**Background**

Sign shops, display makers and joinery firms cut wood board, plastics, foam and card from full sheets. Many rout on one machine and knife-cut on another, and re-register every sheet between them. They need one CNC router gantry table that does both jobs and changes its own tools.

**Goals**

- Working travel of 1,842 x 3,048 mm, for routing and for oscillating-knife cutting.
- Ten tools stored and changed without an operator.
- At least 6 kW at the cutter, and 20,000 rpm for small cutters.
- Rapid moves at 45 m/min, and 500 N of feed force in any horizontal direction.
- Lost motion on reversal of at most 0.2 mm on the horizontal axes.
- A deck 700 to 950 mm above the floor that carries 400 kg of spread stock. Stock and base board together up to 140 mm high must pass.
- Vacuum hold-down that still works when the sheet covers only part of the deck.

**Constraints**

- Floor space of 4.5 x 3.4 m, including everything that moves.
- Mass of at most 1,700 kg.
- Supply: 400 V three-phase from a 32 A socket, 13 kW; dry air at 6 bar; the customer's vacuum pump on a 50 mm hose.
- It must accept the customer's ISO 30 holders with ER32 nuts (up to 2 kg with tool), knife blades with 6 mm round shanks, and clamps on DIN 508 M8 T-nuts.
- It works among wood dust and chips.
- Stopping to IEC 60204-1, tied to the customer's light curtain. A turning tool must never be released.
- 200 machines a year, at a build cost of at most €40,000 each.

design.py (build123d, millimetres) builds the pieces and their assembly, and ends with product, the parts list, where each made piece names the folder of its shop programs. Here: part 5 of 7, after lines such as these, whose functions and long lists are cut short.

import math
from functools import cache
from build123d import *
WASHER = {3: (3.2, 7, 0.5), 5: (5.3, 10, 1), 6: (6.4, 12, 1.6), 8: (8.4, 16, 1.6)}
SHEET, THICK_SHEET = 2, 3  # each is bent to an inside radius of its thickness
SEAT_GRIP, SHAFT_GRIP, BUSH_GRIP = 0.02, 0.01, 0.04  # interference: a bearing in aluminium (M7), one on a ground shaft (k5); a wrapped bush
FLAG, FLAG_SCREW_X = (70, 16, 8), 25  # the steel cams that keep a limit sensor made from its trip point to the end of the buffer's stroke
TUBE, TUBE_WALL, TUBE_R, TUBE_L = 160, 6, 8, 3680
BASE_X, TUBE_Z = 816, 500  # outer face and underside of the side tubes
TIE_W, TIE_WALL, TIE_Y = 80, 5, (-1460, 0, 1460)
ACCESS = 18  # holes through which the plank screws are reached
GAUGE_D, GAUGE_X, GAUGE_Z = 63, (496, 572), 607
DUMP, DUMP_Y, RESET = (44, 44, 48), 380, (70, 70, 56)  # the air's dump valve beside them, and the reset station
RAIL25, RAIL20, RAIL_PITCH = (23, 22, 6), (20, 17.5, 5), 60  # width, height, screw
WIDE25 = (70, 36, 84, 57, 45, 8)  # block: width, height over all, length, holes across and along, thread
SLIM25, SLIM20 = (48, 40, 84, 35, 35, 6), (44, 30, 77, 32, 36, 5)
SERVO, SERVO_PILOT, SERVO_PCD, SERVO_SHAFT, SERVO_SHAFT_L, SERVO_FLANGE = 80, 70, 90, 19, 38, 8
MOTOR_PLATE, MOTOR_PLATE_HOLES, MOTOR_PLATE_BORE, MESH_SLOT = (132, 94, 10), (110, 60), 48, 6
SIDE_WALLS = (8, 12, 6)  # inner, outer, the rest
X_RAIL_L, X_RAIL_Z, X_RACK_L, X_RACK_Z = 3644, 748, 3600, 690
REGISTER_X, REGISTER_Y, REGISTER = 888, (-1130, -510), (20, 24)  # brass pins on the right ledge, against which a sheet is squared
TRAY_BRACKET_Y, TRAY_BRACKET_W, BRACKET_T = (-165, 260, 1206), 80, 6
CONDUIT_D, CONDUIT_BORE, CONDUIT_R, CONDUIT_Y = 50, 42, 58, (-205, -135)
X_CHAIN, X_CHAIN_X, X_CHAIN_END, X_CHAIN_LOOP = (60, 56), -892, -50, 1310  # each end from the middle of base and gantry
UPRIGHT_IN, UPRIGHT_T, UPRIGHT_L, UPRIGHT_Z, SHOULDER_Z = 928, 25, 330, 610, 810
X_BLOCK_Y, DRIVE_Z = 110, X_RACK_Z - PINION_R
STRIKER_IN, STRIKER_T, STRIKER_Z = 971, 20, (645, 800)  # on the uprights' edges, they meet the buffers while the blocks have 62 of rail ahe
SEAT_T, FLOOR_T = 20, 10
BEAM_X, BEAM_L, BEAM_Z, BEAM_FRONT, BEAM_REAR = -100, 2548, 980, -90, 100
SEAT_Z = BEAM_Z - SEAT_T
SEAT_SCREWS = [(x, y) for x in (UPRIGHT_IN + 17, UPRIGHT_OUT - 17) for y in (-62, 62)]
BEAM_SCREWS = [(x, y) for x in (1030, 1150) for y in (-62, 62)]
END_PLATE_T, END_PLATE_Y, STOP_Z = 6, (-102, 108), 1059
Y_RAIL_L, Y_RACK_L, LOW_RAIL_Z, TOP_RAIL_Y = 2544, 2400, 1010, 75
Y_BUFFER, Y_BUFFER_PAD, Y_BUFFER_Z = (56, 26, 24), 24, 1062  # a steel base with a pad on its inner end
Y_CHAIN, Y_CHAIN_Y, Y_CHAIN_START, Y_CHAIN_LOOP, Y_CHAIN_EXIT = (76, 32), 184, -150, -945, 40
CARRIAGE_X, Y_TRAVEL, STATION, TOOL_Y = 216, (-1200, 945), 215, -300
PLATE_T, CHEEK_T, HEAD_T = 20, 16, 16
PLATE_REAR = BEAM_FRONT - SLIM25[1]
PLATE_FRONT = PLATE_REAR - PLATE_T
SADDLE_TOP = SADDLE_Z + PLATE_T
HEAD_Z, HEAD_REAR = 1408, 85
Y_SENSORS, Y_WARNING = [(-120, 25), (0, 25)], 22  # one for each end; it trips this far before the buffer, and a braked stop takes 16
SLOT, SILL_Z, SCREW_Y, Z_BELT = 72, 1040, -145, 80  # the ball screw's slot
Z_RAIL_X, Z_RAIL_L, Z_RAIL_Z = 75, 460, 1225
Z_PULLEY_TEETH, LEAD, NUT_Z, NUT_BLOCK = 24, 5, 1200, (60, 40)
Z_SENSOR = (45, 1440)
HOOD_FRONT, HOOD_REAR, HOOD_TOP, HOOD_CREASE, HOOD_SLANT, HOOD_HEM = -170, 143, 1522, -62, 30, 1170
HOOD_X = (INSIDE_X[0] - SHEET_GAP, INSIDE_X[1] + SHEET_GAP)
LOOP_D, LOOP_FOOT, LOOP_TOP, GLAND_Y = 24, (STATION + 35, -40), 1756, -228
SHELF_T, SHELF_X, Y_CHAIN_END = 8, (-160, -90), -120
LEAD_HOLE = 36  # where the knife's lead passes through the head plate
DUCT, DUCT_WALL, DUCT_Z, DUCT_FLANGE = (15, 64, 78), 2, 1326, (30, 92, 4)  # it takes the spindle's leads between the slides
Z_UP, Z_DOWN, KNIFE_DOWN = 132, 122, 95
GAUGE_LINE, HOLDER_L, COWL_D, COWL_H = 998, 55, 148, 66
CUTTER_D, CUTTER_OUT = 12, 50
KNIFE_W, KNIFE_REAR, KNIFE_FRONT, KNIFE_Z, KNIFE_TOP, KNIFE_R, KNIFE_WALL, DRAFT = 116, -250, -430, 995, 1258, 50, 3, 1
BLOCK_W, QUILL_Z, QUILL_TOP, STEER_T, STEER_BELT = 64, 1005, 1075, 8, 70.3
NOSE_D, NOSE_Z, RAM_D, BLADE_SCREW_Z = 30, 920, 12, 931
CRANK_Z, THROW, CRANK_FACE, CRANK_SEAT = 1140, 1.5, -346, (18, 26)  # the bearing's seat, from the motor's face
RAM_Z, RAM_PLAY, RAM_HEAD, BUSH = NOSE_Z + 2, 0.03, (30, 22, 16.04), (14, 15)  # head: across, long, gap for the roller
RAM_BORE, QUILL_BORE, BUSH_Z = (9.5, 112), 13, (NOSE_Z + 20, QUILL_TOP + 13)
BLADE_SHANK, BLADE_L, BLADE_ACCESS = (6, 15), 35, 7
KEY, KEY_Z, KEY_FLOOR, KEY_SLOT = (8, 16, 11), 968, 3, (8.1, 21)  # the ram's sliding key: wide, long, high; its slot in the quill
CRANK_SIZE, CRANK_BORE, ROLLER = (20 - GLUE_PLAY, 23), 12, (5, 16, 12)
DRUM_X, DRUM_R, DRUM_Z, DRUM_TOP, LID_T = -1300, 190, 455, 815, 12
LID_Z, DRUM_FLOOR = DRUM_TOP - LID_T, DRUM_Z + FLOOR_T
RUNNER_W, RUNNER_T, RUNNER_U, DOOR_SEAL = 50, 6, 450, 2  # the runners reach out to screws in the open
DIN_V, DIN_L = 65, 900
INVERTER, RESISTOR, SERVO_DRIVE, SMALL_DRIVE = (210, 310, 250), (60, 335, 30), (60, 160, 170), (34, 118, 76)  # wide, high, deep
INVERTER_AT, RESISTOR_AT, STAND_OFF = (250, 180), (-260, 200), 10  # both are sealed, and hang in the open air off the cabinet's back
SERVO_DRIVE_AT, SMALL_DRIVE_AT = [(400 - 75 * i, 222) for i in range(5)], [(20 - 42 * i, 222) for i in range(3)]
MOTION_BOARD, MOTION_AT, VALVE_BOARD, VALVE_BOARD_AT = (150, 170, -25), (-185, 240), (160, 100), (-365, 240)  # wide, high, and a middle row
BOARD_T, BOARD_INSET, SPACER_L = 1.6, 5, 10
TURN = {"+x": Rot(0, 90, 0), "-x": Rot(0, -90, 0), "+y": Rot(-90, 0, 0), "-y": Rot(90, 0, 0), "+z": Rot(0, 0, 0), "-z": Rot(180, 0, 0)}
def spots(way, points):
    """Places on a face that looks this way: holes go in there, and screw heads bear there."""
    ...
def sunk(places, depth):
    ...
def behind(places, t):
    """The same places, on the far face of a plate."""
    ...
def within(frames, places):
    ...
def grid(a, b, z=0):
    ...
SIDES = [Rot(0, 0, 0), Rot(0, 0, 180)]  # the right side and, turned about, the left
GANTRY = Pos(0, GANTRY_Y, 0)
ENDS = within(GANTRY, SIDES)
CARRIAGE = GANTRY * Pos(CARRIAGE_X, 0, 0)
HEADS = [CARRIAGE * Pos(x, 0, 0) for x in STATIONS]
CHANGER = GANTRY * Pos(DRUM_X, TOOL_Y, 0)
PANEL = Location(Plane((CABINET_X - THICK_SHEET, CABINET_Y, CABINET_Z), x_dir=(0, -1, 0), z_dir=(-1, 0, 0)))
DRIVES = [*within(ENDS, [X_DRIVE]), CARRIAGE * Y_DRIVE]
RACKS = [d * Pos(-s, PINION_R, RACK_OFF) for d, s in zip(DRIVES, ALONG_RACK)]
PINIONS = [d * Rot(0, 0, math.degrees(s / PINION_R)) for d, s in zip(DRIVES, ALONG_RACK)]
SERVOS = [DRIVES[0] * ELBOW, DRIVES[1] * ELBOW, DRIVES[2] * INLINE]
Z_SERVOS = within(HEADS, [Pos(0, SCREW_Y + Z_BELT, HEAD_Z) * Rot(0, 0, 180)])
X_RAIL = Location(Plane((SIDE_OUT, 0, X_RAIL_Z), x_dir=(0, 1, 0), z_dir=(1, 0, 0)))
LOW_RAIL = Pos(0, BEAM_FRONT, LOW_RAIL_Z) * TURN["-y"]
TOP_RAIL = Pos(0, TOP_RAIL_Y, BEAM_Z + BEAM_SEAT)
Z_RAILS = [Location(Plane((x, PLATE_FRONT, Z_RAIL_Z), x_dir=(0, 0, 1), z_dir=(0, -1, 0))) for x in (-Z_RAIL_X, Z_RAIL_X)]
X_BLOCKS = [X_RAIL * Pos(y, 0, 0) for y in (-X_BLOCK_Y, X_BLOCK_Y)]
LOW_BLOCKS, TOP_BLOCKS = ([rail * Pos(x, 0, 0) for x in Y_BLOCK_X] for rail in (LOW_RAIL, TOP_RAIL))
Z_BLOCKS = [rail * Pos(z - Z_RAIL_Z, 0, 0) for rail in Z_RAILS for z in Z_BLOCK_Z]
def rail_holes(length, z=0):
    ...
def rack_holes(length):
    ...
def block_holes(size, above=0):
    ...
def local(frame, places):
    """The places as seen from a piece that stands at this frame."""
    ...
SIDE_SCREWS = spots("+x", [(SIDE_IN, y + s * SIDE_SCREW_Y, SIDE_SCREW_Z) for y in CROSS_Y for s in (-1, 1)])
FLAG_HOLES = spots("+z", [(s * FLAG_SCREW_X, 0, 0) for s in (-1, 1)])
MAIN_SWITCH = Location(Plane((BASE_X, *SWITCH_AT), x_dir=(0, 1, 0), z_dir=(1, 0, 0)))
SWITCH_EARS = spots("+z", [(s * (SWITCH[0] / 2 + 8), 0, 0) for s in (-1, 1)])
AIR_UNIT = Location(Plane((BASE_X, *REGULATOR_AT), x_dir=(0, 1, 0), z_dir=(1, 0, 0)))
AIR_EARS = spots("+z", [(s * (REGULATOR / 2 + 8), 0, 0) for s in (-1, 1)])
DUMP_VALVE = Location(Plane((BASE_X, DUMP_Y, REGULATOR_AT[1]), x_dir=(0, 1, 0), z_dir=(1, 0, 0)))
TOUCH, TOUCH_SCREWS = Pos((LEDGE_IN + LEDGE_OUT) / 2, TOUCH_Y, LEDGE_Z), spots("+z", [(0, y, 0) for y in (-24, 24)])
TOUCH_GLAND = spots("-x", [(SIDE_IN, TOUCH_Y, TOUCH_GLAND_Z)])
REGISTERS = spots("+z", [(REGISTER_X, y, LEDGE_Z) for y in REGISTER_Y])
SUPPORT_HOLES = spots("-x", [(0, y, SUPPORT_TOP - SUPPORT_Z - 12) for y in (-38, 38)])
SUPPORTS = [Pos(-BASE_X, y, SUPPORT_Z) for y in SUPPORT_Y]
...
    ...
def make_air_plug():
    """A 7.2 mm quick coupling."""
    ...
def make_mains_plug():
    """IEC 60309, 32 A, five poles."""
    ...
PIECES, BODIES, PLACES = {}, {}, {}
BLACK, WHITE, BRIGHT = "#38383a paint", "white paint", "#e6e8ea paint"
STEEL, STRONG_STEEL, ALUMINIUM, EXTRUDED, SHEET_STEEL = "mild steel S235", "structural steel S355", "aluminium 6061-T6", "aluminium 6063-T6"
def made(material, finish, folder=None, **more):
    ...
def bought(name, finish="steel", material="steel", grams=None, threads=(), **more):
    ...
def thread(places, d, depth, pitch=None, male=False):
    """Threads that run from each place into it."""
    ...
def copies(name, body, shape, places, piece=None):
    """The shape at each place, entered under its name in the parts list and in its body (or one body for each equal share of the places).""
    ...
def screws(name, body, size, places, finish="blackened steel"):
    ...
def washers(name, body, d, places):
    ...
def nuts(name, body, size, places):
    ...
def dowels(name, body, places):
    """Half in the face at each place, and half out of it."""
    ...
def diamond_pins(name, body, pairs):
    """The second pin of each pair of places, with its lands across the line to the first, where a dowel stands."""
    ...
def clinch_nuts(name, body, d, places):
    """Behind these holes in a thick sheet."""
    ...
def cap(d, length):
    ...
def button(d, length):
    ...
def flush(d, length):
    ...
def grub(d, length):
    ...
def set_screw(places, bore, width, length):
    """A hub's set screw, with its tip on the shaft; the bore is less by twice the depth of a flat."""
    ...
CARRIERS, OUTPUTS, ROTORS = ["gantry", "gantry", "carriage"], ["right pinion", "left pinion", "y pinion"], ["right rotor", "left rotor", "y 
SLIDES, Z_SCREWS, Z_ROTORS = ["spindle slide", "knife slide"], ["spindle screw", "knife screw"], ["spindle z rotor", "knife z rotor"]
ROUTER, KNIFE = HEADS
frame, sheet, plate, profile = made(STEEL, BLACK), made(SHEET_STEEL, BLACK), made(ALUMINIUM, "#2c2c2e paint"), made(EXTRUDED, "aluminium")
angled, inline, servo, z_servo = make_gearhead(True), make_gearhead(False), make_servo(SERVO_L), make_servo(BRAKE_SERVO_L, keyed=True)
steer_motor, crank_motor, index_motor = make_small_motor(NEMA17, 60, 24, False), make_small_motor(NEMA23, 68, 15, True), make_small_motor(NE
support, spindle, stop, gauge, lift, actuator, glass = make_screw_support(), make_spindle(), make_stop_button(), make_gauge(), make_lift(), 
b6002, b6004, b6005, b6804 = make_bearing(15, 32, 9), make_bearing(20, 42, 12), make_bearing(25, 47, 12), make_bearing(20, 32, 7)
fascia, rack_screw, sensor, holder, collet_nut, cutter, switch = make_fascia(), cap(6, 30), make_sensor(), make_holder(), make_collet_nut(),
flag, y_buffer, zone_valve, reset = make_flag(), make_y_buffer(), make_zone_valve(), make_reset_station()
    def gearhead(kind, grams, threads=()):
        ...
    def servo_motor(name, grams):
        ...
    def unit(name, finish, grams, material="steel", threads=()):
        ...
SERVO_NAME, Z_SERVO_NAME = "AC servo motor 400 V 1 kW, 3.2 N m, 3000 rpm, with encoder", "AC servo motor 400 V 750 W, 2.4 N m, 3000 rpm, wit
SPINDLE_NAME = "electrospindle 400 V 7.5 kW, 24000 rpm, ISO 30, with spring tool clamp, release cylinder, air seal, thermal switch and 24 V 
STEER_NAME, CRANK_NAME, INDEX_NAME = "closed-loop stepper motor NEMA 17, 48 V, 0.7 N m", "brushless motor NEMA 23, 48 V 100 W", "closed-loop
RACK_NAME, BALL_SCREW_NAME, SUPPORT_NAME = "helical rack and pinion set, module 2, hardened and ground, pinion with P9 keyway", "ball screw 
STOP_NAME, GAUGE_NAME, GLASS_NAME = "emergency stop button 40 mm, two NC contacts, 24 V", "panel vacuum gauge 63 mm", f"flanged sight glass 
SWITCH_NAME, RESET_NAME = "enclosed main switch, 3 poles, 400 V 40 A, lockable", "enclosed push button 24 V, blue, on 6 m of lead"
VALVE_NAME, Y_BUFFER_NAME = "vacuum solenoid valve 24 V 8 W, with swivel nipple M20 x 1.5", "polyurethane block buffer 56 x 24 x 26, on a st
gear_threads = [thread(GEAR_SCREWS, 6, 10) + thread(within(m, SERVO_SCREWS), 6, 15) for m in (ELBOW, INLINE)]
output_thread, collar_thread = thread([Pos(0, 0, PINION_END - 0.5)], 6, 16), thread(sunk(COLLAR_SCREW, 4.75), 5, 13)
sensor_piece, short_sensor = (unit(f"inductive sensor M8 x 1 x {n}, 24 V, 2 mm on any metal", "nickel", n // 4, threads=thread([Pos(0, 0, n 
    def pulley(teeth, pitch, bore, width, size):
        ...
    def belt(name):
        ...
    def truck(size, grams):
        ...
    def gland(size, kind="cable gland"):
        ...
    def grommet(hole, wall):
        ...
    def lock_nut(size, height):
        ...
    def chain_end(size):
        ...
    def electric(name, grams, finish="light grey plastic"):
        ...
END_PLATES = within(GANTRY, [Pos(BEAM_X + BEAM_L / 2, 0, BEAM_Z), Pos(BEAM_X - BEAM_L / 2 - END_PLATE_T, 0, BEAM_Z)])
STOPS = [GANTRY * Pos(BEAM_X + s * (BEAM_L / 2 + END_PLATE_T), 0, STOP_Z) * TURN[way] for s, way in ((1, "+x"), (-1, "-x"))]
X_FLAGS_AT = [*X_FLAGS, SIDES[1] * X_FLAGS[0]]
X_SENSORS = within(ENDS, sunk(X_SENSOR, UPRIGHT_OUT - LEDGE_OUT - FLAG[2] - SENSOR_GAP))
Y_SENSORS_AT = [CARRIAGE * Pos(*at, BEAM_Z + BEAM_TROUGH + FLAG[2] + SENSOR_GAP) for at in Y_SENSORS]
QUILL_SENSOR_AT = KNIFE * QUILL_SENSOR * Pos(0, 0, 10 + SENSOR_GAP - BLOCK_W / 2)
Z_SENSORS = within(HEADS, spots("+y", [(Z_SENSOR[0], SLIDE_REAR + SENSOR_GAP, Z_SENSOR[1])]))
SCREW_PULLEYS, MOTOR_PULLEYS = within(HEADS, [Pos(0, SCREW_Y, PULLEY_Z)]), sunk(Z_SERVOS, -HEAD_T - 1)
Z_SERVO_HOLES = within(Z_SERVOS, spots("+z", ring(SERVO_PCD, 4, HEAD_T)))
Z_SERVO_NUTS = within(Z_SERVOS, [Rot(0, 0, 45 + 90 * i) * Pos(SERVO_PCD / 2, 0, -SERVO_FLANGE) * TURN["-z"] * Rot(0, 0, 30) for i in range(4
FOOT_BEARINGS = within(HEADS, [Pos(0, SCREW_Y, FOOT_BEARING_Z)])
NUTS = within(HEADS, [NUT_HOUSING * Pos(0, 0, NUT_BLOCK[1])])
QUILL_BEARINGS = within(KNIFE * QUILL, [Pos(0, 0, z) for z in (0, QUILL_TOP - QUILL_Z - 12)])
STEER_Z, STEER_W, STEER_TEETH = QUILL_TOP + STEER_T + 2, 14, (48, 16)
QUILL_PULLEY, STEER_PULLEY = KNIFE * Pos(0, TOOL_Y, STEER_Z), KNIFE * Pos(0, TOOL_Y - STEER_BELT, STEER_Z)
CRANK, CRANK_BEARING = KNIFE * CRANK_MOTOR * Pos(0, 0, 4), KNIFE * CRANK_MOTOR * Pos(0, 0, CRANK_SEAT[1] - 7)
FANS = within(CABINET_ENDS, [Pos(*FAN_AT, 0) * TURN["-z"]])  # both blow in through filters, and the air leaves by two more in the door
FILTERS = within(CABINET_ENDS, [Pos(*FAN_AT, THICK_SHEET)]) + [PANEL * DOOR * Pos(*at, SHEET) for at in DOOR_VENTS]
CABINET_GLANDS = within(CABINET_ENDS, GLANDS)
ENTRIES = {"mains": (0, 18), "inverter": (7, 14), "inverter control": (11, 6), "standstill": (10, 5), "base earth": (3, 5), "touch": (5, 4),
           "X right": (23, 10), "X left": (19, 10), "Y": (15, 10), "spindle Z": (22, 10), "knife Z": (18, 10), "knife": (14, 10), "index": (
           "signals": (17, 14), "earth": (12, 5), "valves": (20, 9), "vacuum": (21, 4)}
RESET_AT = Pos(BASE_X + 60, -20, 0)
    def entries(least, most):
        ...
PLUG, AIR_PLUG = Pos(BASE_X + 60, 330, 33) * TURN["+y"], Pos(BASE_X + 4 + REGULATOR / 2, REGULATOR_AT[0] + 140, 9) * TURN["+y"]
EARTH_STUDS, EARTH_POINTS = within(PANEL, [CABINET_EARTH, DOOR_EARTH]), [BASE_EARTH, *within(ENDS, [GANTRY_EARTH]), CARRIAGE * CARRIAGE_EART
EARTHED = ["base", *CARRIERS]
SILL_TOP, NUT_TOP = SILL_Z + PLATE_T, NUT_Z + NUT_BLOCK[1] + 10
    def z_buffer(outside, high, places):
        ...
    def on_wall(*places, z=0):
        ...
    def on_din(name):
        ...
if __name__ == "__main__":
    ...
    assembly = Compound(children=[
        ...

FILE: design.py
        *copies("Grommet", "base", make_grommet(ACCESS, TIE_WALL, 8), [Pos(x, y, TUBE_Z + TUBE / 2) * turn * Pos(0, TIE_W / 2, 0) * TURN["+y"] for x in GAUGE_X for y in TIE_Y[:2] for turn in SIDES], grommet(ACCESS, TIE_WALL)),  # Grommet
        *copies("Side beam", "base", make_side_beam(), SIDE_BEAM, profile),  # Side beam
        *copies("Left side beam", "base", make_left_side_beam(), SIDES[1] * SIDE_BEAM, profile),  # Left side beam
        *screws("Side beam screw", "base", cap(10, 20), within(SIDES, sunk(SIDE_SCREWS, -SIDE_WALLS[0]))),  # Side beam screw
        *copies("Touch sensor", "base", make_touch_sensor(), TOUCH, unit("tool length sensor 24 V, 16 high", "steel", 130)),  # Touch sensor
        *screws("Touch screw", "base", button(4, 10), within(TOUCH, sunk(TOUCH_SCREWS, -4)), "zinc steel"),  # Touch screw
        *copies("Register pin", "base", make_register_pin(), REGISTERS, bought("stop pin {} x {}, stud M8".format(*REGISTER), "brass", "brass", threads=thread(ORIGIN, 8, 10, male=True))),  # Register pin
        *copies("X flag", "base", flag, X_FLAGS_AT, made(STEEL, "zinc steel", "flag")),  # X flag
        *screws("X flag screw", "base", flush(4, 16), within(X_FLAGS_AT, sunk(FLAG_HOLES, -FLAG[2])), "zinc steel"),  # X flag screw
        *copies("X rail", "base", make_rail(RAIL25, X_RAIL_L), within(SIDES, [X_RAIL]), bought(f"profile rail 25 x {X_RAIL_L}, hardened and ground")),  # X rail
        *screws("X rail screw", "base", cap(6, 25), within(within(SIDES, [X_RAIL]), rail_holes(X_RAIL_L, RAIL25[1] - 9)), "zinc steel"),  # X rail screw
        *copies("X rack", "base", make_rack(X_RACK_L), RACKS[:2], bought(RACK_NAME)),  # X rack
        *screws("X rack screw", "base", rack_screw, within(RACKS[:2], sunk(rack_holes(X_RACK_L), 7))),  # X rack screw

        *copies("Tray bracket", "base", make_tray_bracket(), TRAY_BRACKETS, frame),  # Tray bracket
        *screws("Bracket screw", "base", button(6, 12), within(TRAY_BRACKETS, sunk(BRACKET_HOLES, -BRACKET_T))),  # Bracket screw
        *copies("Tray", "base", make_tray(), TRAY, sheet),  # Tray
        *copies("Conduit box", "base", make_conduit_box(), BOX, sheet),  # Conduit box
        *screws("Tray screw", "base", button(6, 10), within(TRAY_BRACKETS, sunk(BRACKET_SEATS, -THICK_SHEET))),  # Tray screw
        *clinch_nuts("Box nut", "base", 4, within(BOX, sunk(BOX_SCREWS, THICK_SHEET))),  # Box nut
        *copies("Box lid", "base", make_box_lid(), BOX, sheet),  # Box lid
        *screws("Box screw", "base", button(4, 10), within(BOX, BOX_SCREWS)),  # Box screw
        *copies("Conduit", "base", make_conduit(), CONDUITS, bought("conduit bend 50 with M50 x 1.5 fitting", "#38383a plastic", "PA6", threads=thread(ORIGIN, CONDUIT_D, 14, 1.5, True))),  # Conduit
        *copies("Conduit nut", "base", make_lock_nut(CONDUIT_D, 60, 7), sunk(CONDUITS, THICK_SHEET + 7), lock_nut(CONDUIT_D, 7)),  # Conduit nut
        *copies("Support plate", "base", make_support_plate(), SUPPORTS, sheet),  # Support plate
        *copies("Chain support", "base", make_chain_support(), SUPPORTS, sheet),  # Chain support
        *screws("Support screw", "base", button(6, 10), within(SUPPORTS, sunk(SUPPORT_HOLES, -THICK_SHEET))),  # Support screw
        *copies("X chain end", ["base", "gantry"], make_chain_end(X_CHAIN), X_CHAIN_ENDS, chain_end(X_CHAIN)),  # X chain end
        *screws("X chain screw", "base", button(4, 12), sunk(X_CHAIN_HOLES[:2], -THICK_SHEET)),  # X chain screw

        *copies("Cabinet", "base", make_cabinet(), PANEL, made(SHEET_STEEL, "light grey paint")),  # Cabinet
        *copies("Cabinet end", "base", make_cabinet_end(), CABINET_ENDS, made(SHEET_STEEL, "light grey paint")),  # Cabinet end
        *clinch_nuts("Wall nut", "base", 4, within(PANEL, DRIVE_HOLES + DIN_HOLES + DOOR_HOLES)),  # Wall nut
        *clinch_nuts("Back nut", "base", 5, within(PANEL, BACK_HOLES)),  # Back nut
        *copies("Cabinet runner", "base", make_cabinet_runner(), RUNNERS, made(STEEL, "light grey paint")),  # Cabinet runner
        *screws("Cabinet screw", "base", button(6, 12), sunk(CABINET_FEET, -RUNNER_T)),  # Cabinet screw
        *copies("Cabinet door", "base", make_cabinet_door(), PANEL * DOOR, made(SHEET_STEEL, "light grey paint")),  # Cabinet door
        *copies("Door seal", "base", make_door_seal(), PANEL * DOOR, bought("self-adhesive EPDM foam strip 25 x 3, squeezed to 2", "black rubber", "foam")),  # Door seal
        *screws("Door screw", "base", button(4, 10), within(PANEL, sunk(DOOR_HOLES, -DOOR_SEAL - SHEET))),  # Door screw
        *copies("Filter", "base", make_filter(), FILTERS, bought("louvred filter for a 120 fan, IP54, with mat and M4 inserts", "light grey plastic", "ABS V0", 90, thread(behind(FILTER_HOLES, 0), 4, 10))),  # Filter
        *screws("Filter screw", "base", button(4, 10), behind(within(FILTERS[2:], FILTER_HOLES), SHEET)),  # Filter screw
        *copies("Inverter", "base", make_inverter(), PANEL * INVERTER_ON, electric("spindle inverter 400 V 7.5 kW, 18 A, IP66, with brake chopper, quick stop and safe torque off", 7700, "dark grey plastic")),  # Inverter
        *copies("Brake resistor", "base", make_brake_resistor(), PANEL * RESISTOR_ON, unit("braking resistor 75 ohm, 8 kJ a stop, IP65, with thermal switch", "aluminium", 1000, "aluminium")),  # Brake resistor
        *copies("Inverter spacer", "base", make_ring(WASHER[5][0], 12, STAND_OFF), within(PANEL, BACK_HOLES), bought(f"spacer sleeve 5.3 x 12 x {STAND_OFF}", "zinc steel")),  # Inverter spacer
        *screws("Inverter screw", "base", cap(5, 20), within(PANEL, sunk(BACK_HOLES, -STAND_OFF - 4))),  # Inverter screw
        *copies("Servo drive", "base", make_drive(SERVO_DRIVE), on_wall(*SERVO_DRIVE_AT), electric("servo drive 400 V 1 kW, 9 A peak, with braking resistor, quick stop, safe torque off and brake output", 1500)),  # Servo drive
        *copies("Small drive", "base", make_drive(SMALL_DRIVE), on_wall(*SMALL_DRIVE_AT), electric("stepper and brushless drive 24 to 48 V, 8 A", 300, "black plastic")),  # Small drive
        *screws("Drive screw", "base", cap(4, 10), within(PANEL, sunk(DRIVE_HOLES, -4))),  # Drive screw
        *copies("DIN rail", "base", make_din_rail(), on_wall((0, DIN_V)), bought(f"DIN rail 35 x 7.5 x {DIN_L}", "zinc steel")),  # DIN rail
        *screws("DIN screw", "base", button(4, 8), within(PANEL, sunk(DIN_HOLES, -1))),  # DIN screw
        *copies("Breaker", "base", *on_din("Breaker"), electric("circuit breaker, 3 poles, 400 V 32 A, DIN clip", 380)),  # Breaker
        *copies("Mains filter", "base", *on_din("Mains filter"), electric("mains filter 400 V 32 A, DIN clip", 1100, "aluminium")),  # Mains filter
        *copies("Contactor", "base", *on_din("Contactor"), electric("contactor 400 V 32 A, coil 24 V, DIN clip", 550)),  # Contactor
        *copies("Drive breaker", "base", *on_din("Drive breaker"), electric("circuit breaker, 3 poles, 400 V 16 A, DIN clip", 360)),  # Drive breaker
        *copies("Control breaker", "base", *on_din("Control breaker"), electric("circuit breaker, 3 poles, 400 V 6 A, DIN clip", 360)),  # Control breaker
        *copies("Safety relay", "base", *on_din("Safety relay"), electric("two-channel safety relay 24 V, with monitored reset, and instant, 0.5 s and 4 s outputs, DIN clip", 330, "yellow plastic")),  # Safety relay
        *copies("Standstill monitor", "base", *on_din("Standstill monitor"), electric("safety standstill monitor 24 V, for motors to 690 V, DIN clip", 190, "yellow plastic")),  # Standstill monitor
        *copies("Supply 24 V", "base", *on_din("Supply 24 V"), electric("power supply 400 V to 24 V 20 A, DIN clip", 1400, "aluminium")),  # Supply 24 V
        *copies("Supply 48 V", "base", *on_din("Supply 48 V"), electric("power supply 400 V to 48 V 10 A, DIN clip", 1400, "aluminium")),  # Supply 48 V
        *copies("Terminal row", "base", *on_din("Terminal row"), electric("terminal blocks, 400 V 32 A, with earth and fuse terminals, DIN clip", 900)),  # Terminal row
        *copies("Board spacer", "base", make_board_spacer(), within(PANEL, BOARD_HOLES), bought("hexagon spacer M3 x 10, male and female", "brass", "brass", threads=thread(ORIGIN, 3, 5, male=True) + thread([Pos(0, 0, SPACER_L)], 3, 7))),  # Board spacer
        *copies("Motion board", "base", make_motion_board(), on_wall(MOTION_AT, z=SPACER_L), made("FR4", "green plastic")),  # Motion board
        *copies("Valve board", "base", make_valve_board(), on_wall(VALVE_BOARD_AT, z=SPACER_L), made("FR4", "green plastic")),  # Valve board
        *screws("Board screw", "base", cap(3, 6), within(PANEL, sunk(BOARD_HOLES, -SPACER_L - BOARD_T)), "zinc steel"),  # Board screw
        *copies("Fan", "base", make_fan(), FANS, electric("fan 120 x 25, 24 V 5 W", 160, "black plastic")),  # Fan
        *screws("Fan screw", "base", cap(4, 35), within(FANS, sunk(FILTER_HOLES, -25))),  # Fan screw
        *copies("Cabinet gland", "base", make_gland(25, 18.5), entries(13, 18), gland(25)),  # Cabinet gland
        *copies("Motor gland", "base", make_gland(25, 10.5), entries(9, 12), gland(25, "EMC cable gland")),  # Motor gland
        *copies("Gland reducer", "base", make_reducer(25, 12), entries(4, 6), bought("reducer M25 x 1.5 to M12 x 1.5", "black plastic", "PA6",
                                                                                    threads=thread(ORIGIN, 25, 9, 1.5, True) + thread([Pos(0, 0, REDUCER_H)], 12, REDUCER_H + 9, 1.5))),  # Gland reducer
        *copies("Lead gland", "base", make_gland(12, 6.5, 18), sunk(entries(4, 6), -REDUCER_H), gland(12)),  # Lead gland
        *copies("Small gland", "base", make_gland(12, 6.5, 18), TOUCH_GLAND, gland(12)),  # Small gland
        *copies("Blanking plug", "base", make_blanking_plug(25), [at for n, at in enumerate(CABINET_GLANDS) if n not in dict(ENTRIES.values())], gland(25, "blanking plug")),  # Blanking plug
        *copies("Cabinet nut", "base", make_lock_nut(25, 32, 6), sunk(CABINET_GLANDS, THICK_SHEET + 6), lock_nut(25, 6)),  # Cabinet nut
        *copies("Stud lug", "base", make_earth_lug(), EARTH_STUDS, bought("earth ring terminal M6, serrated", "nickel", "copper")),  # Stud lug
        *screws("Earth stud", "base", button(6, 12), behind(EARTH_STUDS[:1], THICK_SHEET) + behind(EARTH_STUDS[1:], SHEET), "zinc steel"),  # Earth stud
        *nuts("Earth nut", "base", "ISO4032 M6", sunk(EARTH_STUDS, -1)),  # Earth nut
        *copies("Earth lug", EARTHED, make_earth_lug(), EARTH_POINTS, PIECES["Stud lug"]),  # Earth lug
        *screws("Earth screw", EARTHED, button(6, 8), sunk(EARTH_POINTS, -1), "zinc steel"),  # Earth screw
        *copies("Main switch", "base", switch[0], MAIN_SWITCH, electric(SWITCH_NAME, 340, "yellow plastic")),  # Main switch
        *copies("Switch handle", "base", switch[1], MAIN_SWITCH, electric(SWITCH_NAME, 30, "red plastic")),  # Switch handle
        *screws("Switch screw", "base", cap(5, 10), within(MAIN_SWITCH, sunk(SWITCH_EARS, -4)), "zinc steel"),  # Switch screw
        *copies("Mains plug", "base", make_mains_plug(), PLUG, electric("mains plug IEC 60309, 400 V 32 A, with earth", 280, "red plastic")),  # Mains plug
        *copies("Air regulator", "base", make_air_unit(), AIR_UNIT, unit("air filter and regulator G1/4, set to 6 bar, with gauge and bracket", "grey paint", 320, "aluminium")),  # Air regulator
        *screws("Regulator screw", "base", cap(5, 10), within(AIR_UNIT, sunk(AIR_EARS, -4)), "zinc steel"),  # Regulator screw
        *copies("Dump valve", "base", make_dump_valve(), DUMP_VALVE, unit("soft-start and dump air valve G1/4, 24 V 3 W, with pressure switch", "grey paint", 350, "aluminium")),  # Dump valve
        *screws("Dump valve screw", "base", cap(4, 10), within(DUMP_VALVE, sunk(box_ears(DUMP), -4)), "zinc steel"),  # Dump valve screw
        *copies("Reset switch", "base", reset[0], RESET_AT, electric(RESET_NAME, 140)),  # Reset switch
        *copies("Reset button", "base", reset[1], RESET_AT, electric(RESET_NAME, 20, "blue plastic")),  # Reset button
        *copies("Air plug", "base", make_air_plug(), AIR_PLUG, bought("quick coupling plug 7.2 mm for 8 mm hose", "brass", "brass")),  # Air plug

        *copies("X block", "gantry", make_block(WIDE25, RAIL25), within(ENDS, X_BLOCKS), truck(WIDE25, 600)),  # X block
        *copies("Upright", "gantry", make_upright(), within(ENDS, [UPRIGHT]), made(ALUMINIUM, BLACK)),  # Upright
        *screws("X block screw", "gantry", cap(8, 25), within(ENDS, within(X_BLOCKS, block_holes(WIDE25, UPRIGHT_T - 9)))),  # X block screw
        *dowels("Dowel", "gantry", UPRIGHT_PINS[::2]),  # Dowel
        *diamond_pins("Diamond pin", "gantry", UPRIGHT_PINS),  # Diamond pin
        *copies("X striker", "gantry", make_x_striker(), within(ENDS, STRIKERS)[:3], frame),  # X striker
        *screws("Striker screw", "gantry", cap(8, 35), within(ENDS, sunk(BACK_SCREWS, -STRIKER_T))[:6]),  # Striker screw
        *copies("Beam seat", "gantry", make_beam_seat(), within(ENDS, [SEAT]), made(ALUMINIUM, BLACK)),  # Beam seat
        *screws("Seat screw", "gantry", cap(10, 30), within(ENDS, spots("+z", [(x, y, BEAM_Z - 11) for x, y in SEAT_SCREWS]))),  # Seat screw
        *dowels("Beam dowel", "gantry", within(ENDS, sunk(BEAM_PINS, 4))[::2]),  # Beam dowel
        *diamond_pins("Beam diamond pin", "gantry", within(ENDS, sunk(BEAM_PINS, 4))),  # Beam diamond pin
        *copies("Beam", "gantry", make_beam(), GANTRY * BEAM, made(EXTRUDED, BRIGHT)),  # Beam
        *screws("Beam screw", "gantry", cap(10, 35), within(ENDS, spots("-z", [(x, y, SEAT_Z) for x, y in BEAM_SCREWS]))),  # Beam screw
        *copies("Rail guard", "gantry", make_rail_guard(), within(ENDS, GUARDS), sheet),  # Rail guard
        *screws("Guard screw", "gantry", button(5, 10), within(within(ENDS, GUARDS), sunk(GUARD_HOLES, -THICK_SHEET))),  # Guard screw
        *copies("X sensor", "gantry", sensor, X_SENSORS, sensor_piece),  # X sensor
        *nuts("X sensor nut", "gantry", "ISO4035 M8x1", within(ENDS, X_SENSOR)),  # X sensor nut
        *copies("Junction box", ["gantry", "gantry", "carriage"], make_eared_box(JUNCTION), [*within(ENDS, [GANTRY_JUNCTION]), CARRIAGE * CARRIAGE_JUNCTION], electric("junction box with terminals and keyed sockets, 400 V 25 A", 450)),  # Junction box
        *screws("Junction screw", ["gantry", "gantry", "carriage"], cap(4, 12), within(PLACES["Junction box"], sunk(JUNCTION_EARS, -4))),  # Junction screw
        *copies("Cover floor", "gantry", make_cover_floor(), within(ENDS, [FLOOR]), made(ALUMINIUM, BLACK)),  # Cover floor
        *screws("Floor screw", "gantry", cap(6, 20), within(ENDS, sunk(FLOOR_SCREWS, -FLOOR_T))),  # Floor screw
        *screws("Jack screw", "gantry", grub(8, 25), within(ENDS, spots("-z", [(JACK[0].position.X, 0, DRIVE_Z - MOTOR_PLATE[1] / 2 - 25)]))),  # Jack screw
        *copies("Drive cover", "gantry", make_drive_cover(), within(ENDS, [FLOOR]), sheet),  # Drive cover
        *screws("Cover screw", "gantry", button(4, 10), within(ENDS, COVER_SCREWS)),  # Cover screw
        *copies("Cover flank", "gantry", make_cover_flank(), within(ENDS, [FLOOR]), sheet),  # Cover flank
        *screws("Flank screw", "gantry", button(4, 10), within(ENDS, FLANK_SCREWS)),  # Flank screw
        *copies("Chain arm", "gantry", make_chain_arm(), ENDS[1] * CHAIN_ARM, frame),  # Chain arm
        *screws("Chain arm screw", "gantry", cap(6, 16), within(ENDS[1], sunk(CHAIN_ARM_SCREWS, -SHELF_T))),  # Chain arm screw
        *screws("X chain end screw", "gantry", button(4, 16), sunk(X_CHAIN_HOLES[2:], -SHELF_T)),  # X chain end screw

        *copies("Motor plate", CARRIERS, make_motor_plate(), DRIVES, made(STEEL, "blackened steel")),  # Motor plate
        *washers("X mesh washer", "gantry", 8, within(DRIVES[:2], sunk(MESH_SCREWS, -UPRIGHT_T))),  # X mesh washer
        *screws("X mesh screw", "gantry", cap(8, 35), sunk(PLACES["X mesh washer"], -WASHER[8][2])),  # X mesh screw
        *washers("Y mesh washer", "carriage", 8, within(DRIVES[2], sunk(MESH_SCREWS, -PLATE_T))),  # Y mesh washer
        *screws("Y mesh screw", "carriage", cap(8, 30), sunk(PLACES["Y mesh washer"], -WASHER[8][2])),  # Y mesh screw
        *copies("X gearhead", "gantry", angled[0], DRIVES[:2], gearhead("right-angle", 3800, gear_threads[0])),  # X gearhead
        *copies("X gearhead output", OUTPUTS[:2], angled[1], PINIONS[:2], gearhead("right-angle", 450, output_thread)),  # X gearhead output
        *copies("X gearhead input", ROTORS[:2], angled[2], SERVOS[:2], gearhead("right-angle", 300, collar_thread)),  # X gearhead input

        *copies("Y gearhead", "carriage", inline[0], DRIVES[2], gearhead("in-line", 1900, gear_threads[1])),  # Y gearhead
        *copies("Y gearhead output", OUTPUTS[2], inline[1], PINIONS[2], gearhead("in-line", 300, output_thread)),  # Y gearhead output
        *copies("Y gearhead input", ROTORS[2], inline[2], SERVOS[2], gearhead("in-line", 220, collar_thread)),  # Y gearhead input
        *screws("Collar screw", ROTORS, cap(5, 16), within(SERVOS, COLLAR_SCREW)),  # Collar screw
        *screws("Gearhead screw", CARRIERS, cap(6, 12), within(DRIVES, sunk(GEAR_SCREWS, 5.5 - MOTOR_PLATE[2]))),  # Gearhead screw
        *copies("Pinion", OUTPUTS, make_pinion(), PINIONS, bought(RACK_NAME)),  # Pinion
        *copies("Pinion washer", OUTPUTS, make_ring(6.4, 24, 2), sunk(PINIONS, -PINION_END), bought("shaft end washer 6.4 x 24 x 2")),  # Pinion washer
        *screws("Pinion screw", OUTPUTS, button(6, 16), sunk(PINIONS, -PINION_END - 2)),  # Pinion screw
        *copies("Pinion guard", "gantry", make_pinion_guard(), DRIVES[:2], sheet),  # Pinion guard
        *screws("Pinion guard screw", "gantry", button(4, 10), within(DRIVES[:2], NIP_SCREWS)),  # Pinion guard screw
        *copies("Servo", CARRIERS, servo[0], SERVOS, servo_motor(SERVO_NAME, 2400)),  # Servo
        *copies("Servo rotor", ROTORS, servo[1], SERVOS, servo_motor(SERVO_NAME, 900)),  # Servo rotor
        *screws("Servo screw", CARRIERS, cap(6, 20), within(SERVOS, sunk(SERVO_SCREWS, -SERVO_FLANGE))),  # Servo screw

        *copies("Y rail", "gantry", make_rail(RAIL25, Y_RAIL_L), within(GANTRY * Pos(BEAM_X, 0, 0), [LOW_RAIL, TOP_RAIL]), bought(f"profile rail 25 x {Y_RAIL_L}, hardened and ground")),  # Y rail
        *screws("Y rail screw", "gantry", cap(6, 25), within(PLACES["Y rail"], rail_holes(Y_RAIL_L, RAIL25[1] - 9))),  # Y rail screw
        *copies("Y rack", "gantry", make_rack(Y_RACK_L), RACKS[2], bought(RACK_NAME)),  # Y rack
        *screws("Y rack screw", "gantry", rack_screw, within(RACKS[2], sunk(rack_holes(Y_RACK_L), 7))),  # Y rack screw
        *copies("Y flag", "gantry", flag, within(GANTRY, Y_FLAGS), made(STEEL, "zinc steel", "flag")),  # Y flag
        *screws("Y flag screw", "gantry", flush(4, 16), within(PLACES["Y flag"], sunk(FLAG_HOLES, -FLAG[2])), "zinc steel"),  # Y flag screw
        *copies("Y buffer base", "gantry", y_buffer[0], within(GANTRY, Y_BUFFERS), bought(Y_BUFFER_NAME, "blackened steel")),  # Y buffer base
        *copies("Y buffer", "gantry", y_buffer[1], within(GANTRY, Y_BUFFERS), bought(Y_BUFFER_NAME, "black rubber", "rubber")),  # Y buffer
        *screws("Buffer screw", "gantry", cap(6, 25), within(PLACES["Y buffer"], sunk(BUFFER_HOLES, 12 - Y_BUFFER[1]))),  # Buffer screw
        *copies("End plate", "gantry", make_end_plate(), END_PLATES, made(ALUMINIUM, "grey paint")),  # End plate
        *screws("End plate screw", "gantry", button(5, 16), within(GANTRY, sunk(END_HOLES, -END_PLATE_T)), "zinc steel"),  # End plate screw
        *copies("Stop collar", "gantry", stop[0], STOPS, unit(STOP_NAME, "yellow plastic", 30, "PA6", thread([Pos(0, 0, -END_PLATE_T)], 22, 18, 1, True))),  # Stop collar
        *copies("Stop knob", "gantry", stop[1], STOPS, unit(STOP_NAME, "red plastic", 20, "PA6")),  # Stop knob
        *copies("Stop contact", "gantry", stop[2], STOPS, unit("contact block 24 V, two NC contacts, with ring nut", "black plastic", 40, "PA6", thread([Pos(0, 0, -END_PLATE_T)], 22, 20, 1))),  # Stop contact
        *copies("Y tray", "gantry", make_y_tray(), GANTRY * Y_TRAY, sheet),  # Y tray
        *screws("Y tray screw", "gantry", button(5, 10), within(GANTRY, sunk(Y_TRAY_HOLES, -SHEET))),  # Y tray screw
        *copies("Y chain end", ["gantry", "carriage"], make_chain_end(Y_CHAIN), Y_CHAIN_ENDS, chain_end(Y_CHAIN)),  # Y chain end
        *screws("Y chain screw", "gantry", button(4, 12), sunk(Y_CHAIN_HOLES[:2], -SHEET)),  # Y chain screw

        *copies("Low block", "carriage", make_block(SLIM25, RAIL25), within(CARRIAGE, LOW_BLOCKS), truck(SLIM25, 510)),  # Low block
        *copies("Top block", "carriage", make_block(WIDE25, RAIL25), within(CARRIAGE, TOP_BLOCKS), truck(WIDE25, 600)),  # Top block
        *copies("Saddle", "carriage", make_saddle(), CARRIAGE * SADDLE, plate),  # Saddle
        *screws("Top block screw", "carriage", cap(8, 20), within(PLACES["Top block"], block_holes(WIDE25, PLATE_T - 9))),  # Top block screw
        *copies("Cheek", "carriage", make_cheek(), within(CARRIAGE, CHEEKS), plate),  # Cheek
        *screws("Cheek screw", "carriage", cap(5, 25), within(PLACES["Cheek"], sunk(CHEEK_UNDER, 6 - PLATE_T)) + within(PLACES["Cheek"], sunk(CHEEK_FRONT, 6 - PLATE_T)) + within(PLACES["Cheek"], sunk(CHEEK_OVER, -HEAD_T))),  # Cheek screw
        *dowels("Cheek dowel", "carriage", within(PLACES["Cheek"], CHEEK_PINS[:1]) + within(PLACES["Cheek"][0], CHEEK_PINS[1:])),  # Cheek dowel
        *diamond_pins("Cheek diamond pin", "carriage", within(PLACES["Cheek"], CHEEK_PINS[1:])),  # Cheek diamond pin
        *dowels("Saddle dowel", "carriage", within(CARRIAGE, SADDLE_PINS)[::2]),  # Saddle dowel
        *diamond_pins("Saddle diamond pin", "carriage", within(CARRIAGE, SADDLE_PINS)),  # Saddle diamond pin
        *copies("Carriage plate", "carriage", make_carriage_plate(), CARRIAGE * PLATE, plate),  # Carriage plate
        *screws("Low block screw", "carriage", cap(6, 20), within(PLACES["Low block"], block_holes(SLIM25, PLATE_T - 7))),  # Low block screw
        *screws("Saddle screw", "carriage", cap(8, 25), within(CARRIAGE, sunk(SADDLE_SCREWS, 9))),  # Saddle screw
        *copies("Head plate", "carriage", make_head_plate(), CARRIAGE * HEAD_PLATE, plate),  # Head plate
        *screws("Head screw", "carriage", cap(6, 25), within(CARRIAGE, sunk(HEAD_SCREWS, 7))),  # Head screw
        *copies("Cable duct", "carriage", make_cable_duct(), CARRIAGE * SPINDLE_DUCT, made("PA12", "black plastic")),  # Cable duct
        *screws("Duct screw", "carriage", button(4, 12), within(PLACES["Cable duct"], sunk(DUCT_SCREWS, -DUCT_FLANGE[2]))),  # Duct screw
        *copies("Head grommet", "carriage", make_grommet(LEAD_HOLE, HEAD_T, 12), CARRIAGE * KNIFE_CABLE, grommet(LEAD_HOLE, HEAD_T)),  # Head grommet
        *copies("Stop pin", "carriage", make_stop_pin(), within(CARRIAGE, STOP_PINS), made("free-cutting steel 11SMnPb30", "zinc steel")),  # Stop pin
        *copies("Y sensor", "carriage", sensor, Y_SENSORS_AT, sensor_piece),  # Y sensor
        *copies("Z sensor", "carriage", sensor, Z_SENSORS, sensor_piece),  # Z sensor
        *nuts("Sensor nut", "carriage", "ISO4035 M8x1", [*(CARRIAGE * Pos(*at, SADDLE_TOP) for at in Y_SENSORS), *within(HEADS, spots("+y", [(Z_SENSOR[0], PLATE_REAR, Z_SENSOR[1])]))]),  # Sensor nut
        *copies("Chain shelf", "carriage", make_chain_shelf(), CARRIAGE * SHELF, frame),  # Chain shelf
        *screws("Shelf screw", "carriage", cap(6, 20), within(CARRIAGE, sunk(SHELF_SCREWS, -SHELF_T))),  # Shelf screw
        *screws("Y chain end screw", "carriage", button(4, 16), sunk(Y_CHAIN_HOLES[2:], -SHELF_T)),  # Y chain end screw
        *copies("Hood", "carriage", make_hood(), CARRIAGE * HOOD, sheet),  # Hood
        *copies("Left panel", "carriage", make_left_panel(), CARRIAGE * Pos(HOOD_X[0] - SHEET, 0, HOOD_HEM), sheet),  # Left panel
        *copies("Right panel", "carriage", make_right_panel(), CARRIAGE * Pos(HOOD_X[1], 0, HOOD_HEM), sheet),  # Right panel
        *screws("Panel screw", "carriage", button(5, 10), within(CARRIAGE, [p for way, x in (("-x", HOOD_X[0] - SHEET), ("+x", HOOD_X[1] + SHEET)) for p in spots(way, [(x, y, z) for y, z in SIDE_PANEL_HOLES])])),  # Panel screw
        *copies("Flange spacer", "carriage", make_flange_spacer(), within(CARRIAGE, FLANGE_SCREW), made(ALUMINIUM, "aluminium")),  # Flange spacer
        *screws("Flange screw", "carriage", button(5, 30), within(CARRIAGE, sunk(FLANGE_SCREW, HOOD_FRONT - PLATE_FRONT)), "zinc steel"),  # Flange screw
        *copies("Hood strap", "carriage", make_hood_strap(), within(within(CARRIAGE, STRAPS), [STRAP]), sheet),  # Hood strap
        *screws("Strap screw", "carriage", button(5, 12), within(within(CARRIAGE, STRAPS), sunk(STRAP_FOOT, -THICK_SHEET))),  # Strap screw
        *clinch_nuts("Strap nut", "carriage", 5, within(within(CARRIAGE, STRAPS), sunk(STRAP_HOLES, SHEET))),  # Strap nut
        *screws("Hood screw", "carriage", button(5, 8), within(within(CARRIAGE, STRAPS), STRAP_HOLES), "zinc steel"),  # Hood screw
        *copies("Loop gland", ["carriage", "knife slide"], make_gland(20, 14), [CARRIAGE * LOOP_GLAND, KNIFE * KNIFE_GLAND], gland(20, f"fitting for {LOOP_D} mm conduit,")),  # Loop gland
        *copies("Gland nut", "carriage", make_lock_nut(20, 26, 5), CARRIAGE * LOOP_GLAND * Pos(0, 0, -SHEET - 5), lock_nut(20, 5)),  # Gland nut

        *copies("Z rail", "carriage", make_rail(RAIL20, Z_RAIL_L), within(HEADS, Z_RAILS), bought(f"profile rail 20 x {Z_RAIL_L}, hardened and ground")),  # Z rail
        *screws("Z rail screw", "carriage", cap(5, 20), within(PLACES["Z rail"], rail_holes(Z_RAIL_L, RAIL20[1] - 8)), "zinc steel"),  # Z rail screw
        *copies("Foot block", "carriage", make_foot_block(), within(HEADS, [FOOT_BLOCK]), plate),  # Foot block
        *screws("Sill screw", "carriage", cap(5, 25), within(HEADS, sunk(SILL_SCREWS, 6 - PLATE_T))),  # Sill screw
        *copies("Foot bearing outer", "carriage", b6002[1], FOOT_BEARINGS, {"bought": "BEARING 6002"}),  # Foot bearing outer
        *copies("Foot bearing inner", Z_SCREWS, b6002[0], FOOT_BEARINGS, {"bought": "BEARING 6002"}),  # Foot bearing inner
        *copies("Screw support", "carriage", support[0], within(HEADS, [SCREW_TOP]), unit(SUPPORT_NAME, "blackened steel", 300)),  # Screw support
        *copies("Support rings", Z_SCREWS, support[1], within(HEADS, [SCREW_TOP]), unit(SUPPORT_NAME, "steel", 80, threads=thread([Pos(0, 0, SUPPORT_T + HEAD_T)], 15, 9, 1))),  # Support rings
        *screws("Screw support screw", "carriage", cap(5, 20), within(PLACES["Screw support"], sunk(SUPPORT_SCREWS, 6))),  # Screw support screw
        *copies("Ball screw", Z_SCREWS, make_ball_screw(), within(HEADS, [SCREW_TOP]), bought(BALL_SCREW_NAME, threads=thread([Pos(0, 0, SUPPORT_T + HEAD_T + 1)], 15, 11, 1, True))),  # Ball screw
        *copies("Pulley key", Z_SCREWS, make_key(*SCREW_KEY), within(HEADS, [SCREW_TOP]), bought("parallel key DIN 6885, 4 x 4 x 16")),  # Pulley key
        *copies("Ball nut", SLIDES, make_ball_nut(), NUTS, bought(BALL_SCREW_NAME)),  # Ball nut
        *copies("Nut block", SLIDES, make_nut_block(), within(HEADS, [NUT_HOUSING]), plate),  # Nut block
        *screws("Nut screw", SLIDES, cap(6, 20), within(NUTS, sunk(NUT_SCREWS, -10))),  # Nut screw
        *copies("Top buffer", SLIDES, *z_buffer(36, HEAD_Z - SUPPORT_T - NUT_TOP - Z_UP, sunk(NUTS, -10))),  # Top buffer
        *copies("Spindle buffer", "carriage", *z_buffer(40, NUT_Z - 1 - Z_DOWN - SILL_TOP, ROUTER * Pos(0, SCREW_Y, SILL_TOP))),  # Spindle buffer
        *copies("Knife buffer", "carriage", *z_buffer(40, NUT_Z - 1 - KNIFE_DOWN - SILL_TOP, KNIFE * Pos(0, SCREW_Y, SILL_TOP))),  # Knife buffer
        *copies("Z servo", "carriage", z_servo[0], Z_SERVOS, servo_motor(Z_SERVO_NAME, 2700)),  # Z servo
        *copies("Z servo rotor", Z_ROTORS, z_servo[1], Z_SERVOS, servo_motor(Z_SERVO_NAME, 900)),  # Z servo rotor
        *washers("Z servo washer", "carriage", 6, Z_SERVO_HOLES),  # Z servo washer
        *screws("Z servo screw", "carriage", cap(6, 35), sunk(Z_SERVO_HOLES, -WASHER[6][2])),  # Z servo screw
        *nuts("Z servo nut", "carriage", "ISO4032 M6", Z_SERVO_NUTS),  # Z servo nut
        *copies("Screw pulley", Z_SCREWS, make_pulley(Z_PULLEY_TEETH, 5, 12, PULLEY_W, 4, keyed=True, flanged=False), SCREW_PULLEYS, pulley(Z_PULLEY_TEETH, 5, 12, PULLEY_W, 4)),  # Screw pulley
        *copies("Servo pulley", Z_ROTORS, make_pulley(Z_PULLEY_TEETH, 5, SERVO_SHAFT, PULLEY_W, 4, keyed=True), MOTOR_PULLEYS, pulley(Z_PULLEY_TEETH, 5, SERVO_SHAFT, PULLEY_W, 4)),  # Servo pulley
        *screws("Z pulley screw", Z_SCREWS + Z_ROTORS, grub(4, 6), set_screw(SCREW_PULLEYS, 12, PULLEY_W, 6) + set_screw(MOTOR_PULLEYS, SERVO_SHAFT, PULLEY_W, 6)),  # Z pulley screw
        *copies("Z belt", "carriage", make_belt(pulley_r(Z_PULLEY_TEETH, 5), pulley_r(Z_PULLEY_TEETH, 5), Z_BELT, 15), sunk(SCREW_PULLEYS, -3), belt("timing belt HTD 280-5M-15")),  # Z belt
        *copies("Z block", SLIDES, make_block(SLIM20, RAIL20), within(HEADS, Z_BLOCKS), truck(SLIM20, 300)),  # Z block
        *copies("Slide", SLIDES, make_slide(), within(HEADS, [SLIDE]), plate),  # Slide
        *screws("Z block screw", SLIDES, cap(5, 20), within(PLACES["Z block"], block_holes(SLIM20, PLATE_T - 6))),  # Z block screw
        *screws("Nut block screw", SLIDES, cap(6, 20), within(HEADS, sunk(NUT_BLOCK_SCREWS, 10 - PLATE_T))),  # Nut block screw
        *dowels("Slide dowel", SLIDES, within(HEADS, SLIDE_PINS)[::2]),  # Slide dowel
        *diamond_pins("Slide diamond pin", SLIDES, within(HEADS, SLIDE_PINS)),  # Slide diamond pin

        *copies("Spindle mount", "spindle slide", make_spindle_mount(), ROUTER * SPINDLE_MOUNT, plate),  # Spindle mount
        *screws("Mount screw", "spindle slide", cap(8, 50), within(ROUTER, sunk(MOUNT_SCREWS, 9 - MOUNT_T))),  # Mount screw
        *screws("Spindle screw", "spindle slide", cap(8, 50), within(ROUTER, sunk(SPINDLE_HOLES, 9 - MOUNT_T))),  # Spindle screw
        *dowels("Spindle dowel", "spindle slide", within(ROUTER, SPINDLE_PINS)[::2]),  # Spindle dowel
        *diamond_pins("Spindle diamond pin", "spindle slide", within(ROUTER, behind(SPINDLE_PINS, 0))),  # Spindle diamond pin
        *copies("Spindle body", "spindle slide", spindle[0], ROUTER * SPINDLE, unit(SPINDLE_NAME, "aluminium", 19000, "aluminium", thread(local(SPINDLE, SPINDLE_HOLES), 8, 16))),  # Spindle body
        *copies("Spindle rotor", "spindle", spindle[1], ROUTER * SPINDLE, unit(SPINDLE_NAME, "steel", 4800)),  # Spindle rotor
        *copies("Spindle cowl", "spindle slide", spindle[2], ROUTER * SPINDLE, unit(SPINDLE_NAME, "black plastic", 1800, "PA6")),  # Spindle cowl
        *copies("Spindle terminal box", "spindle slide", spindle[3], ROUTER * SPINDLE, unit(SPINDLE_NAME, BLACK, 500, "aluminium")),  # Spindle terminal box
        *copies("Spindle connector", "spindle slide", spindle[4], ROUTER * SPINDLE, unit(SPINDLE_NAME, "black plastic", 40, "PA6")),  # Spindle connector
        *copies("Spindle air port", "spindle slide", spindle[5], ROUTER * SPINDLE, unit(SPINDLE_NAME, "black plastic", 15, "PA6")),  # Spindle air port
        *copies("Release button", "spindle slide", spindle[6], ROUTER * SPINDLE, unit(SPINDLE_NAME, "green plastic", 5, "PA6")),  # Release button
        *copies("Spindle plug", "spindle slide", spindle[7], ROUTER * SPINDLE, unit(SPINDLE_NAME, "black plastic", 90, "PA6")),  # Spindle plug
        *copies("Tool holder", "spindle", holder, ROUTER * SPINDLE, bought("collet clamp holder ISO 30, ER32, with pull stud", threads=thread([Pos(0, 0, -30)], 40, 20, 1.5, True))),  # Tool holder
        *copies("Collet nut", "spindle", collet_nut, ROUTER * SPINDLE, bought("collet nut ER32", "blackened steel", threads=thread([Pos(0, 0, 23 - HOLDER_L)], 40, 18, 1.5))),  # Collet nut
        *copies("Cutter", "spindle", cutter, ROUTER * SPINDLE, bought(f"two-flute carbide router cutter {CUTTER_D} mm")),  # Cutter

        *copies("Knife mount", "knife slide", make_knife_mount(), KNIFE * KNIFE_MOUNT, made(ALUMINIUM, "aluminium")),  # Knife mount
        *screws("Knife mount screw", "knife slide", cap(8, 50), within(KNIFE, sunk(KNIFE_MOUNT_SCREWS, 16 - KNIFE_MOUNT_T))),  # Knife mount screw
        *copies("Quill block", "knife slide", make_quill_block(), KNIFE * QUILL, made(ALUMINIUM, "aluminium")),  # Quill block
        *copies("Crank block", "knife slide", make_crank_block(), KNIFE * CRANK_BLOCK, made(ALUMINIUM, "aluminium")),  # Crank block
        *screws("Knife screw", "knife slide", cap(6, 50), within(KNIFE, sunk(KNIFE_HOLES, 12 - KNIFE_MOUNT_T))),  # Knife screw
        *dowels("Knife dowel", "knife slide", within(KNIFE, KNIFE_PINS)[::2]),  # Knife dowel
        *diamond_pins("Knife diamond pin", "knife slide", within(KNIFE, KNIFE_PINS)),  # Knife diamond pin
        *copies("Quill sensor", "knife slide", make_sensor(SHORT_SENSOR_L), QUILL_SENSOR_AT, short_sensor),  # Quill sensor
        *nuts("Quill sensor nut", "knife slide", "ISO4035 M8x1", KNIFE * QUILL_SENSOR),  # Quill sensor nut
        *copies("Quill bearing outer", "knife slide", b6004[1], QUILL_BEARINGS, {"bought": "BEARING 6004"}),  # Quill bearing outer
        *copies("Quill bearing inner", "quill", b6004[0], QUILL_BEARINGS, {"bought": "BEARING 6004"}),  # Quill bearing inner
        *copies("Quill", "quill", make_quill(), KNIFE * QUILL, made("stainless steel 303", "steel")),  # Quill
        *copies("Ram bush", "quill", make_ring(RAM_D, BUSH[0] + BUSH_GRIP, BUSH[1]), within(KNIFE * QUILL, [Pos(0, 0, z - QUILL_Z) for z in BUSH_Z]), bought("wrapped bush 12 x 14 x 15, PTFE lined", "bronze", "bronze")),  # Ram bush
        *copies("Quill spacer", "quill", make_ring(20.1, 26, STEER_Z - QUILL_TOP), KNIFE * STEER_PLATE, bought("shaft spacer 20 x 26 x 10")),  # Quill spacer
        *copies("Quill pulley", "quill", make_pulley(STEER_TEETH[0], 3, 20, STEER_W, 4, flanged=False), QUILL_PULLEY, pulley(STEER_TEETH[0], 3, 20, STEER_W, 4)),  # Quill pulley
        *screws("Quill pulley screw", "quill", grub(4, 8), set_screw(QUILL_PULLEY, 20, STEER_W, 8)),  # Quill pulley screw
        *copies("Steering plate", "knife slide", make_steering_plate(), KNIFE * STEER_PLATE, made(ALUMINIUM, "aluminium")),  # Steering plate
        *screws("Steering plate screw", "knife slide", cap(4, 12), within(KNIFE, sunk(STEER_SCREWS, 4.5 - STEER_T))),  # Steering plate screw
        *copies("Steering motor", "knife slide", steer_motor[0], KNIFE * STEER_MOTOR, unit(STEER_NAME, "black paint", 420, threads=thread(spots("+z", grid(NEMA17[2], NEMA17[2])), 3, 5))),  # Steering motor
        *copies("Steering rotor", "steering rotor", steer_motor[1], KNIFE * STEER_MOTOR, unit(STEER_NAME, "steel", 55)),  # Steering rotor
        *washers("Steering washer", "knife slide", 3, within(KNIFE * STEER_MOTOR, STEER_MOTOR_SCREWS)),  # Steering washer
        *screws("Steering motor screw", "knife slide", cap(3, 12), sunk(PLACES["Steering washer"], -WASHER[3][2])),  # Steering motor screw
        *copies("Steering pulley", "steering rotor", make_pulley(STEER_TEETH[1], 3, NEMA17[3], STEER_W, 3), STEER_PULLEY, pulley(STEER_TEETH[1], 3, NEMA17[3], STEER_W, 3)),  # Steering pulley
        *screws("Steering pulley screw", "steering rotor", grub(3, 4), set_screw(STEER_PULLEY, NEMA17[3] - 2 * SHAFT_FLAT, STEER_W, 4)),  # Steering pulley screw
        *copies("Steering belt", "knife slide", make_belt(*(pulley_r(n, 3) for n in STEER_TEETH), STEER_BELT, 9), QUILL_PULLEY * Pos(0, 0, 2.5) * Rot(0, 0, 180), belt("timing belt HTD 240-3M-9")),  # Steering belt
        *copies("Ram", "ram", make_ram(), KNIFE * CRANK_BLOCK, made("alloy steel 42CrMo4", "steel")),  # Ram
        *copies("Blade", "ram", make_blade(), KNIFE * Pos(0, TOOL_Y, RAM_Z + BLADE_SHANK[1]), bought("oscillating knife blade, carbide, 6 mm shank")),  # Blade
        *screws("Blade screw", "ram", grub(4, 4), within(KNIFE, spots("-y", [(0, TOOL_Y - RAM_D / 2, BLADE_SCREW_Z)]))),  # Blade screw
        *copies("Ram key", "ram", make_ram_key(), KNIFE * RAM_KEY, made("phosphor bronze", "bronze")),  # Ram key
        *screws("Key screw", "ram", cap(3, 12), sunk([KNIFE * RAM_KEY], 4 - KEY[2])),  # Key screw
        *copies("Crank motor", "knife slide", crank_motor[0], KNIFE * CRANK_MOTOR, unit(CRANK_NAME, "black paint", 600)),  # Crank motor
        *copies("Crank rotor", "crank", crank_motor[1], KNIFE * CRANK_MOTOR, unit(CRANK_NAME, "steel", 180)),  # Crank rotor
        *screws("Crank motor screw", "knife slide", cap(4, 12), within(KNIFE * CRANK_MOTOR, spots("-z", grid(NEMA23[2], NEMA23[2], -5)))),  # Crank motor screw
        *copies("Crank", "crank", make_crank(), CRANK, made("steel C45", "blackened steel")),  # Crank
        *screws("Crank screw", "crank", grub(4, 12), set_screw(CRANK, NEMA23[3] - 2 * SHAFT_FLAT, CRANK_BORE, 12)),  # Crank screw
        *copies("Crank bearing outer", "knife slide", b6804[1], CRANK_BEARING, {"bought": "BEARING 6804"}),  # Crank bearing outer
        *copies("Crank bearing inner", "crank", b6804[0], CRANK_BEARING, {"bought": "BEARING 6804"}),  # Crank bearing inner
        *copies("Crank pin", "crank", make_dowel(5, 20), CRANK * Pos(THROW, 0, CRANK_SIZE[1] + ROLLER[2] - 20), {"bought": "ISO2338 5x20"}),  # Crank pin
        *copies("Crank roller", "crank", make_ring(*ROLLER), CRANK * Pos(THROW, 0, CRANK_SIZE[1]), unit("needle track roller NATR 5, 5 x 16 x 12, crowned and sealed, C 3.1 kN", "steel", 14)),  # Crank roller
        *copies("Cover post", "knife slide", make_cover_post(), KNIFE * POST, made(ALUMINIUM, "aluminium")),  # Cover post
        *screws("Post screw", "knife slide", flush(4, 16), within(KNIFE, POST_SCREWS)),  # Post screw
        *copies("Knife cover", "knife slide", make_knife_cover(), KNIFE * KNIFE_COVER, made("ABS", "#bcd6de plastic")),  # Knife cover

        *screws("Knife cover screw", "knife slide", button(4, 10), within(KNIFE, sunk(COVER_HOLES, -KNIFE_WALL)), "zinc steel"),  # Knife cover screw

        *copies("Changer back", "gantry", make_changer_back(), CHANGER * BACK, made(ALUMINIUM, BLACK)),  # Changer back
        *screws("Back screw", "gantry", cap(8, 25), within(ENDS[1], sunk(BACK_SCREWS[2:], 9 - PLATE_T))),  # Back screw
        *copies("Changer arm", "gantry", make_changer_arm(), CHANGER * ARM, made(ALUMINIUM, BLACK)),  # Changer arm
        *screws("Arm screw", "gantry", cap(8, 25), within(CHANGER, sunk(ARM_SCREWS, 9 - PLATE_T))),  # Arm screw
        *copies("Changer lid", "gantry", make_changer_lid(), CHANGER * LID, made(ALUMINIUM, BLACK)),  # Changer lid
        *screws("Lid screw", "gantry", cap(6, 16), within(CHANGER, sunk(LID_SCREWS, 6.5 - LID_T))),  # Lid screw
        *copies("Carousel shaft", "gantry", make_carousel_shaft(), CHANGER * Pos(0, 0, DRUM_FLOOR), made("steel C45", "steel")),  # Carousel shaft
        *screws("Shaft screw", "gantry", cap(8, 20), within(CHANGER, [Pos(0, 0, DRUM_TOP - 8), DRUM * TURN["-z"]])),  # Shaft screw
        *copies("Shaft spacer", "gantry", make_shaft_spacer(), CHANGER * Pos(0, 0, DRUM_FLOOR), made(ALUMINIUM, "aluminium")),  # Shaft spacer
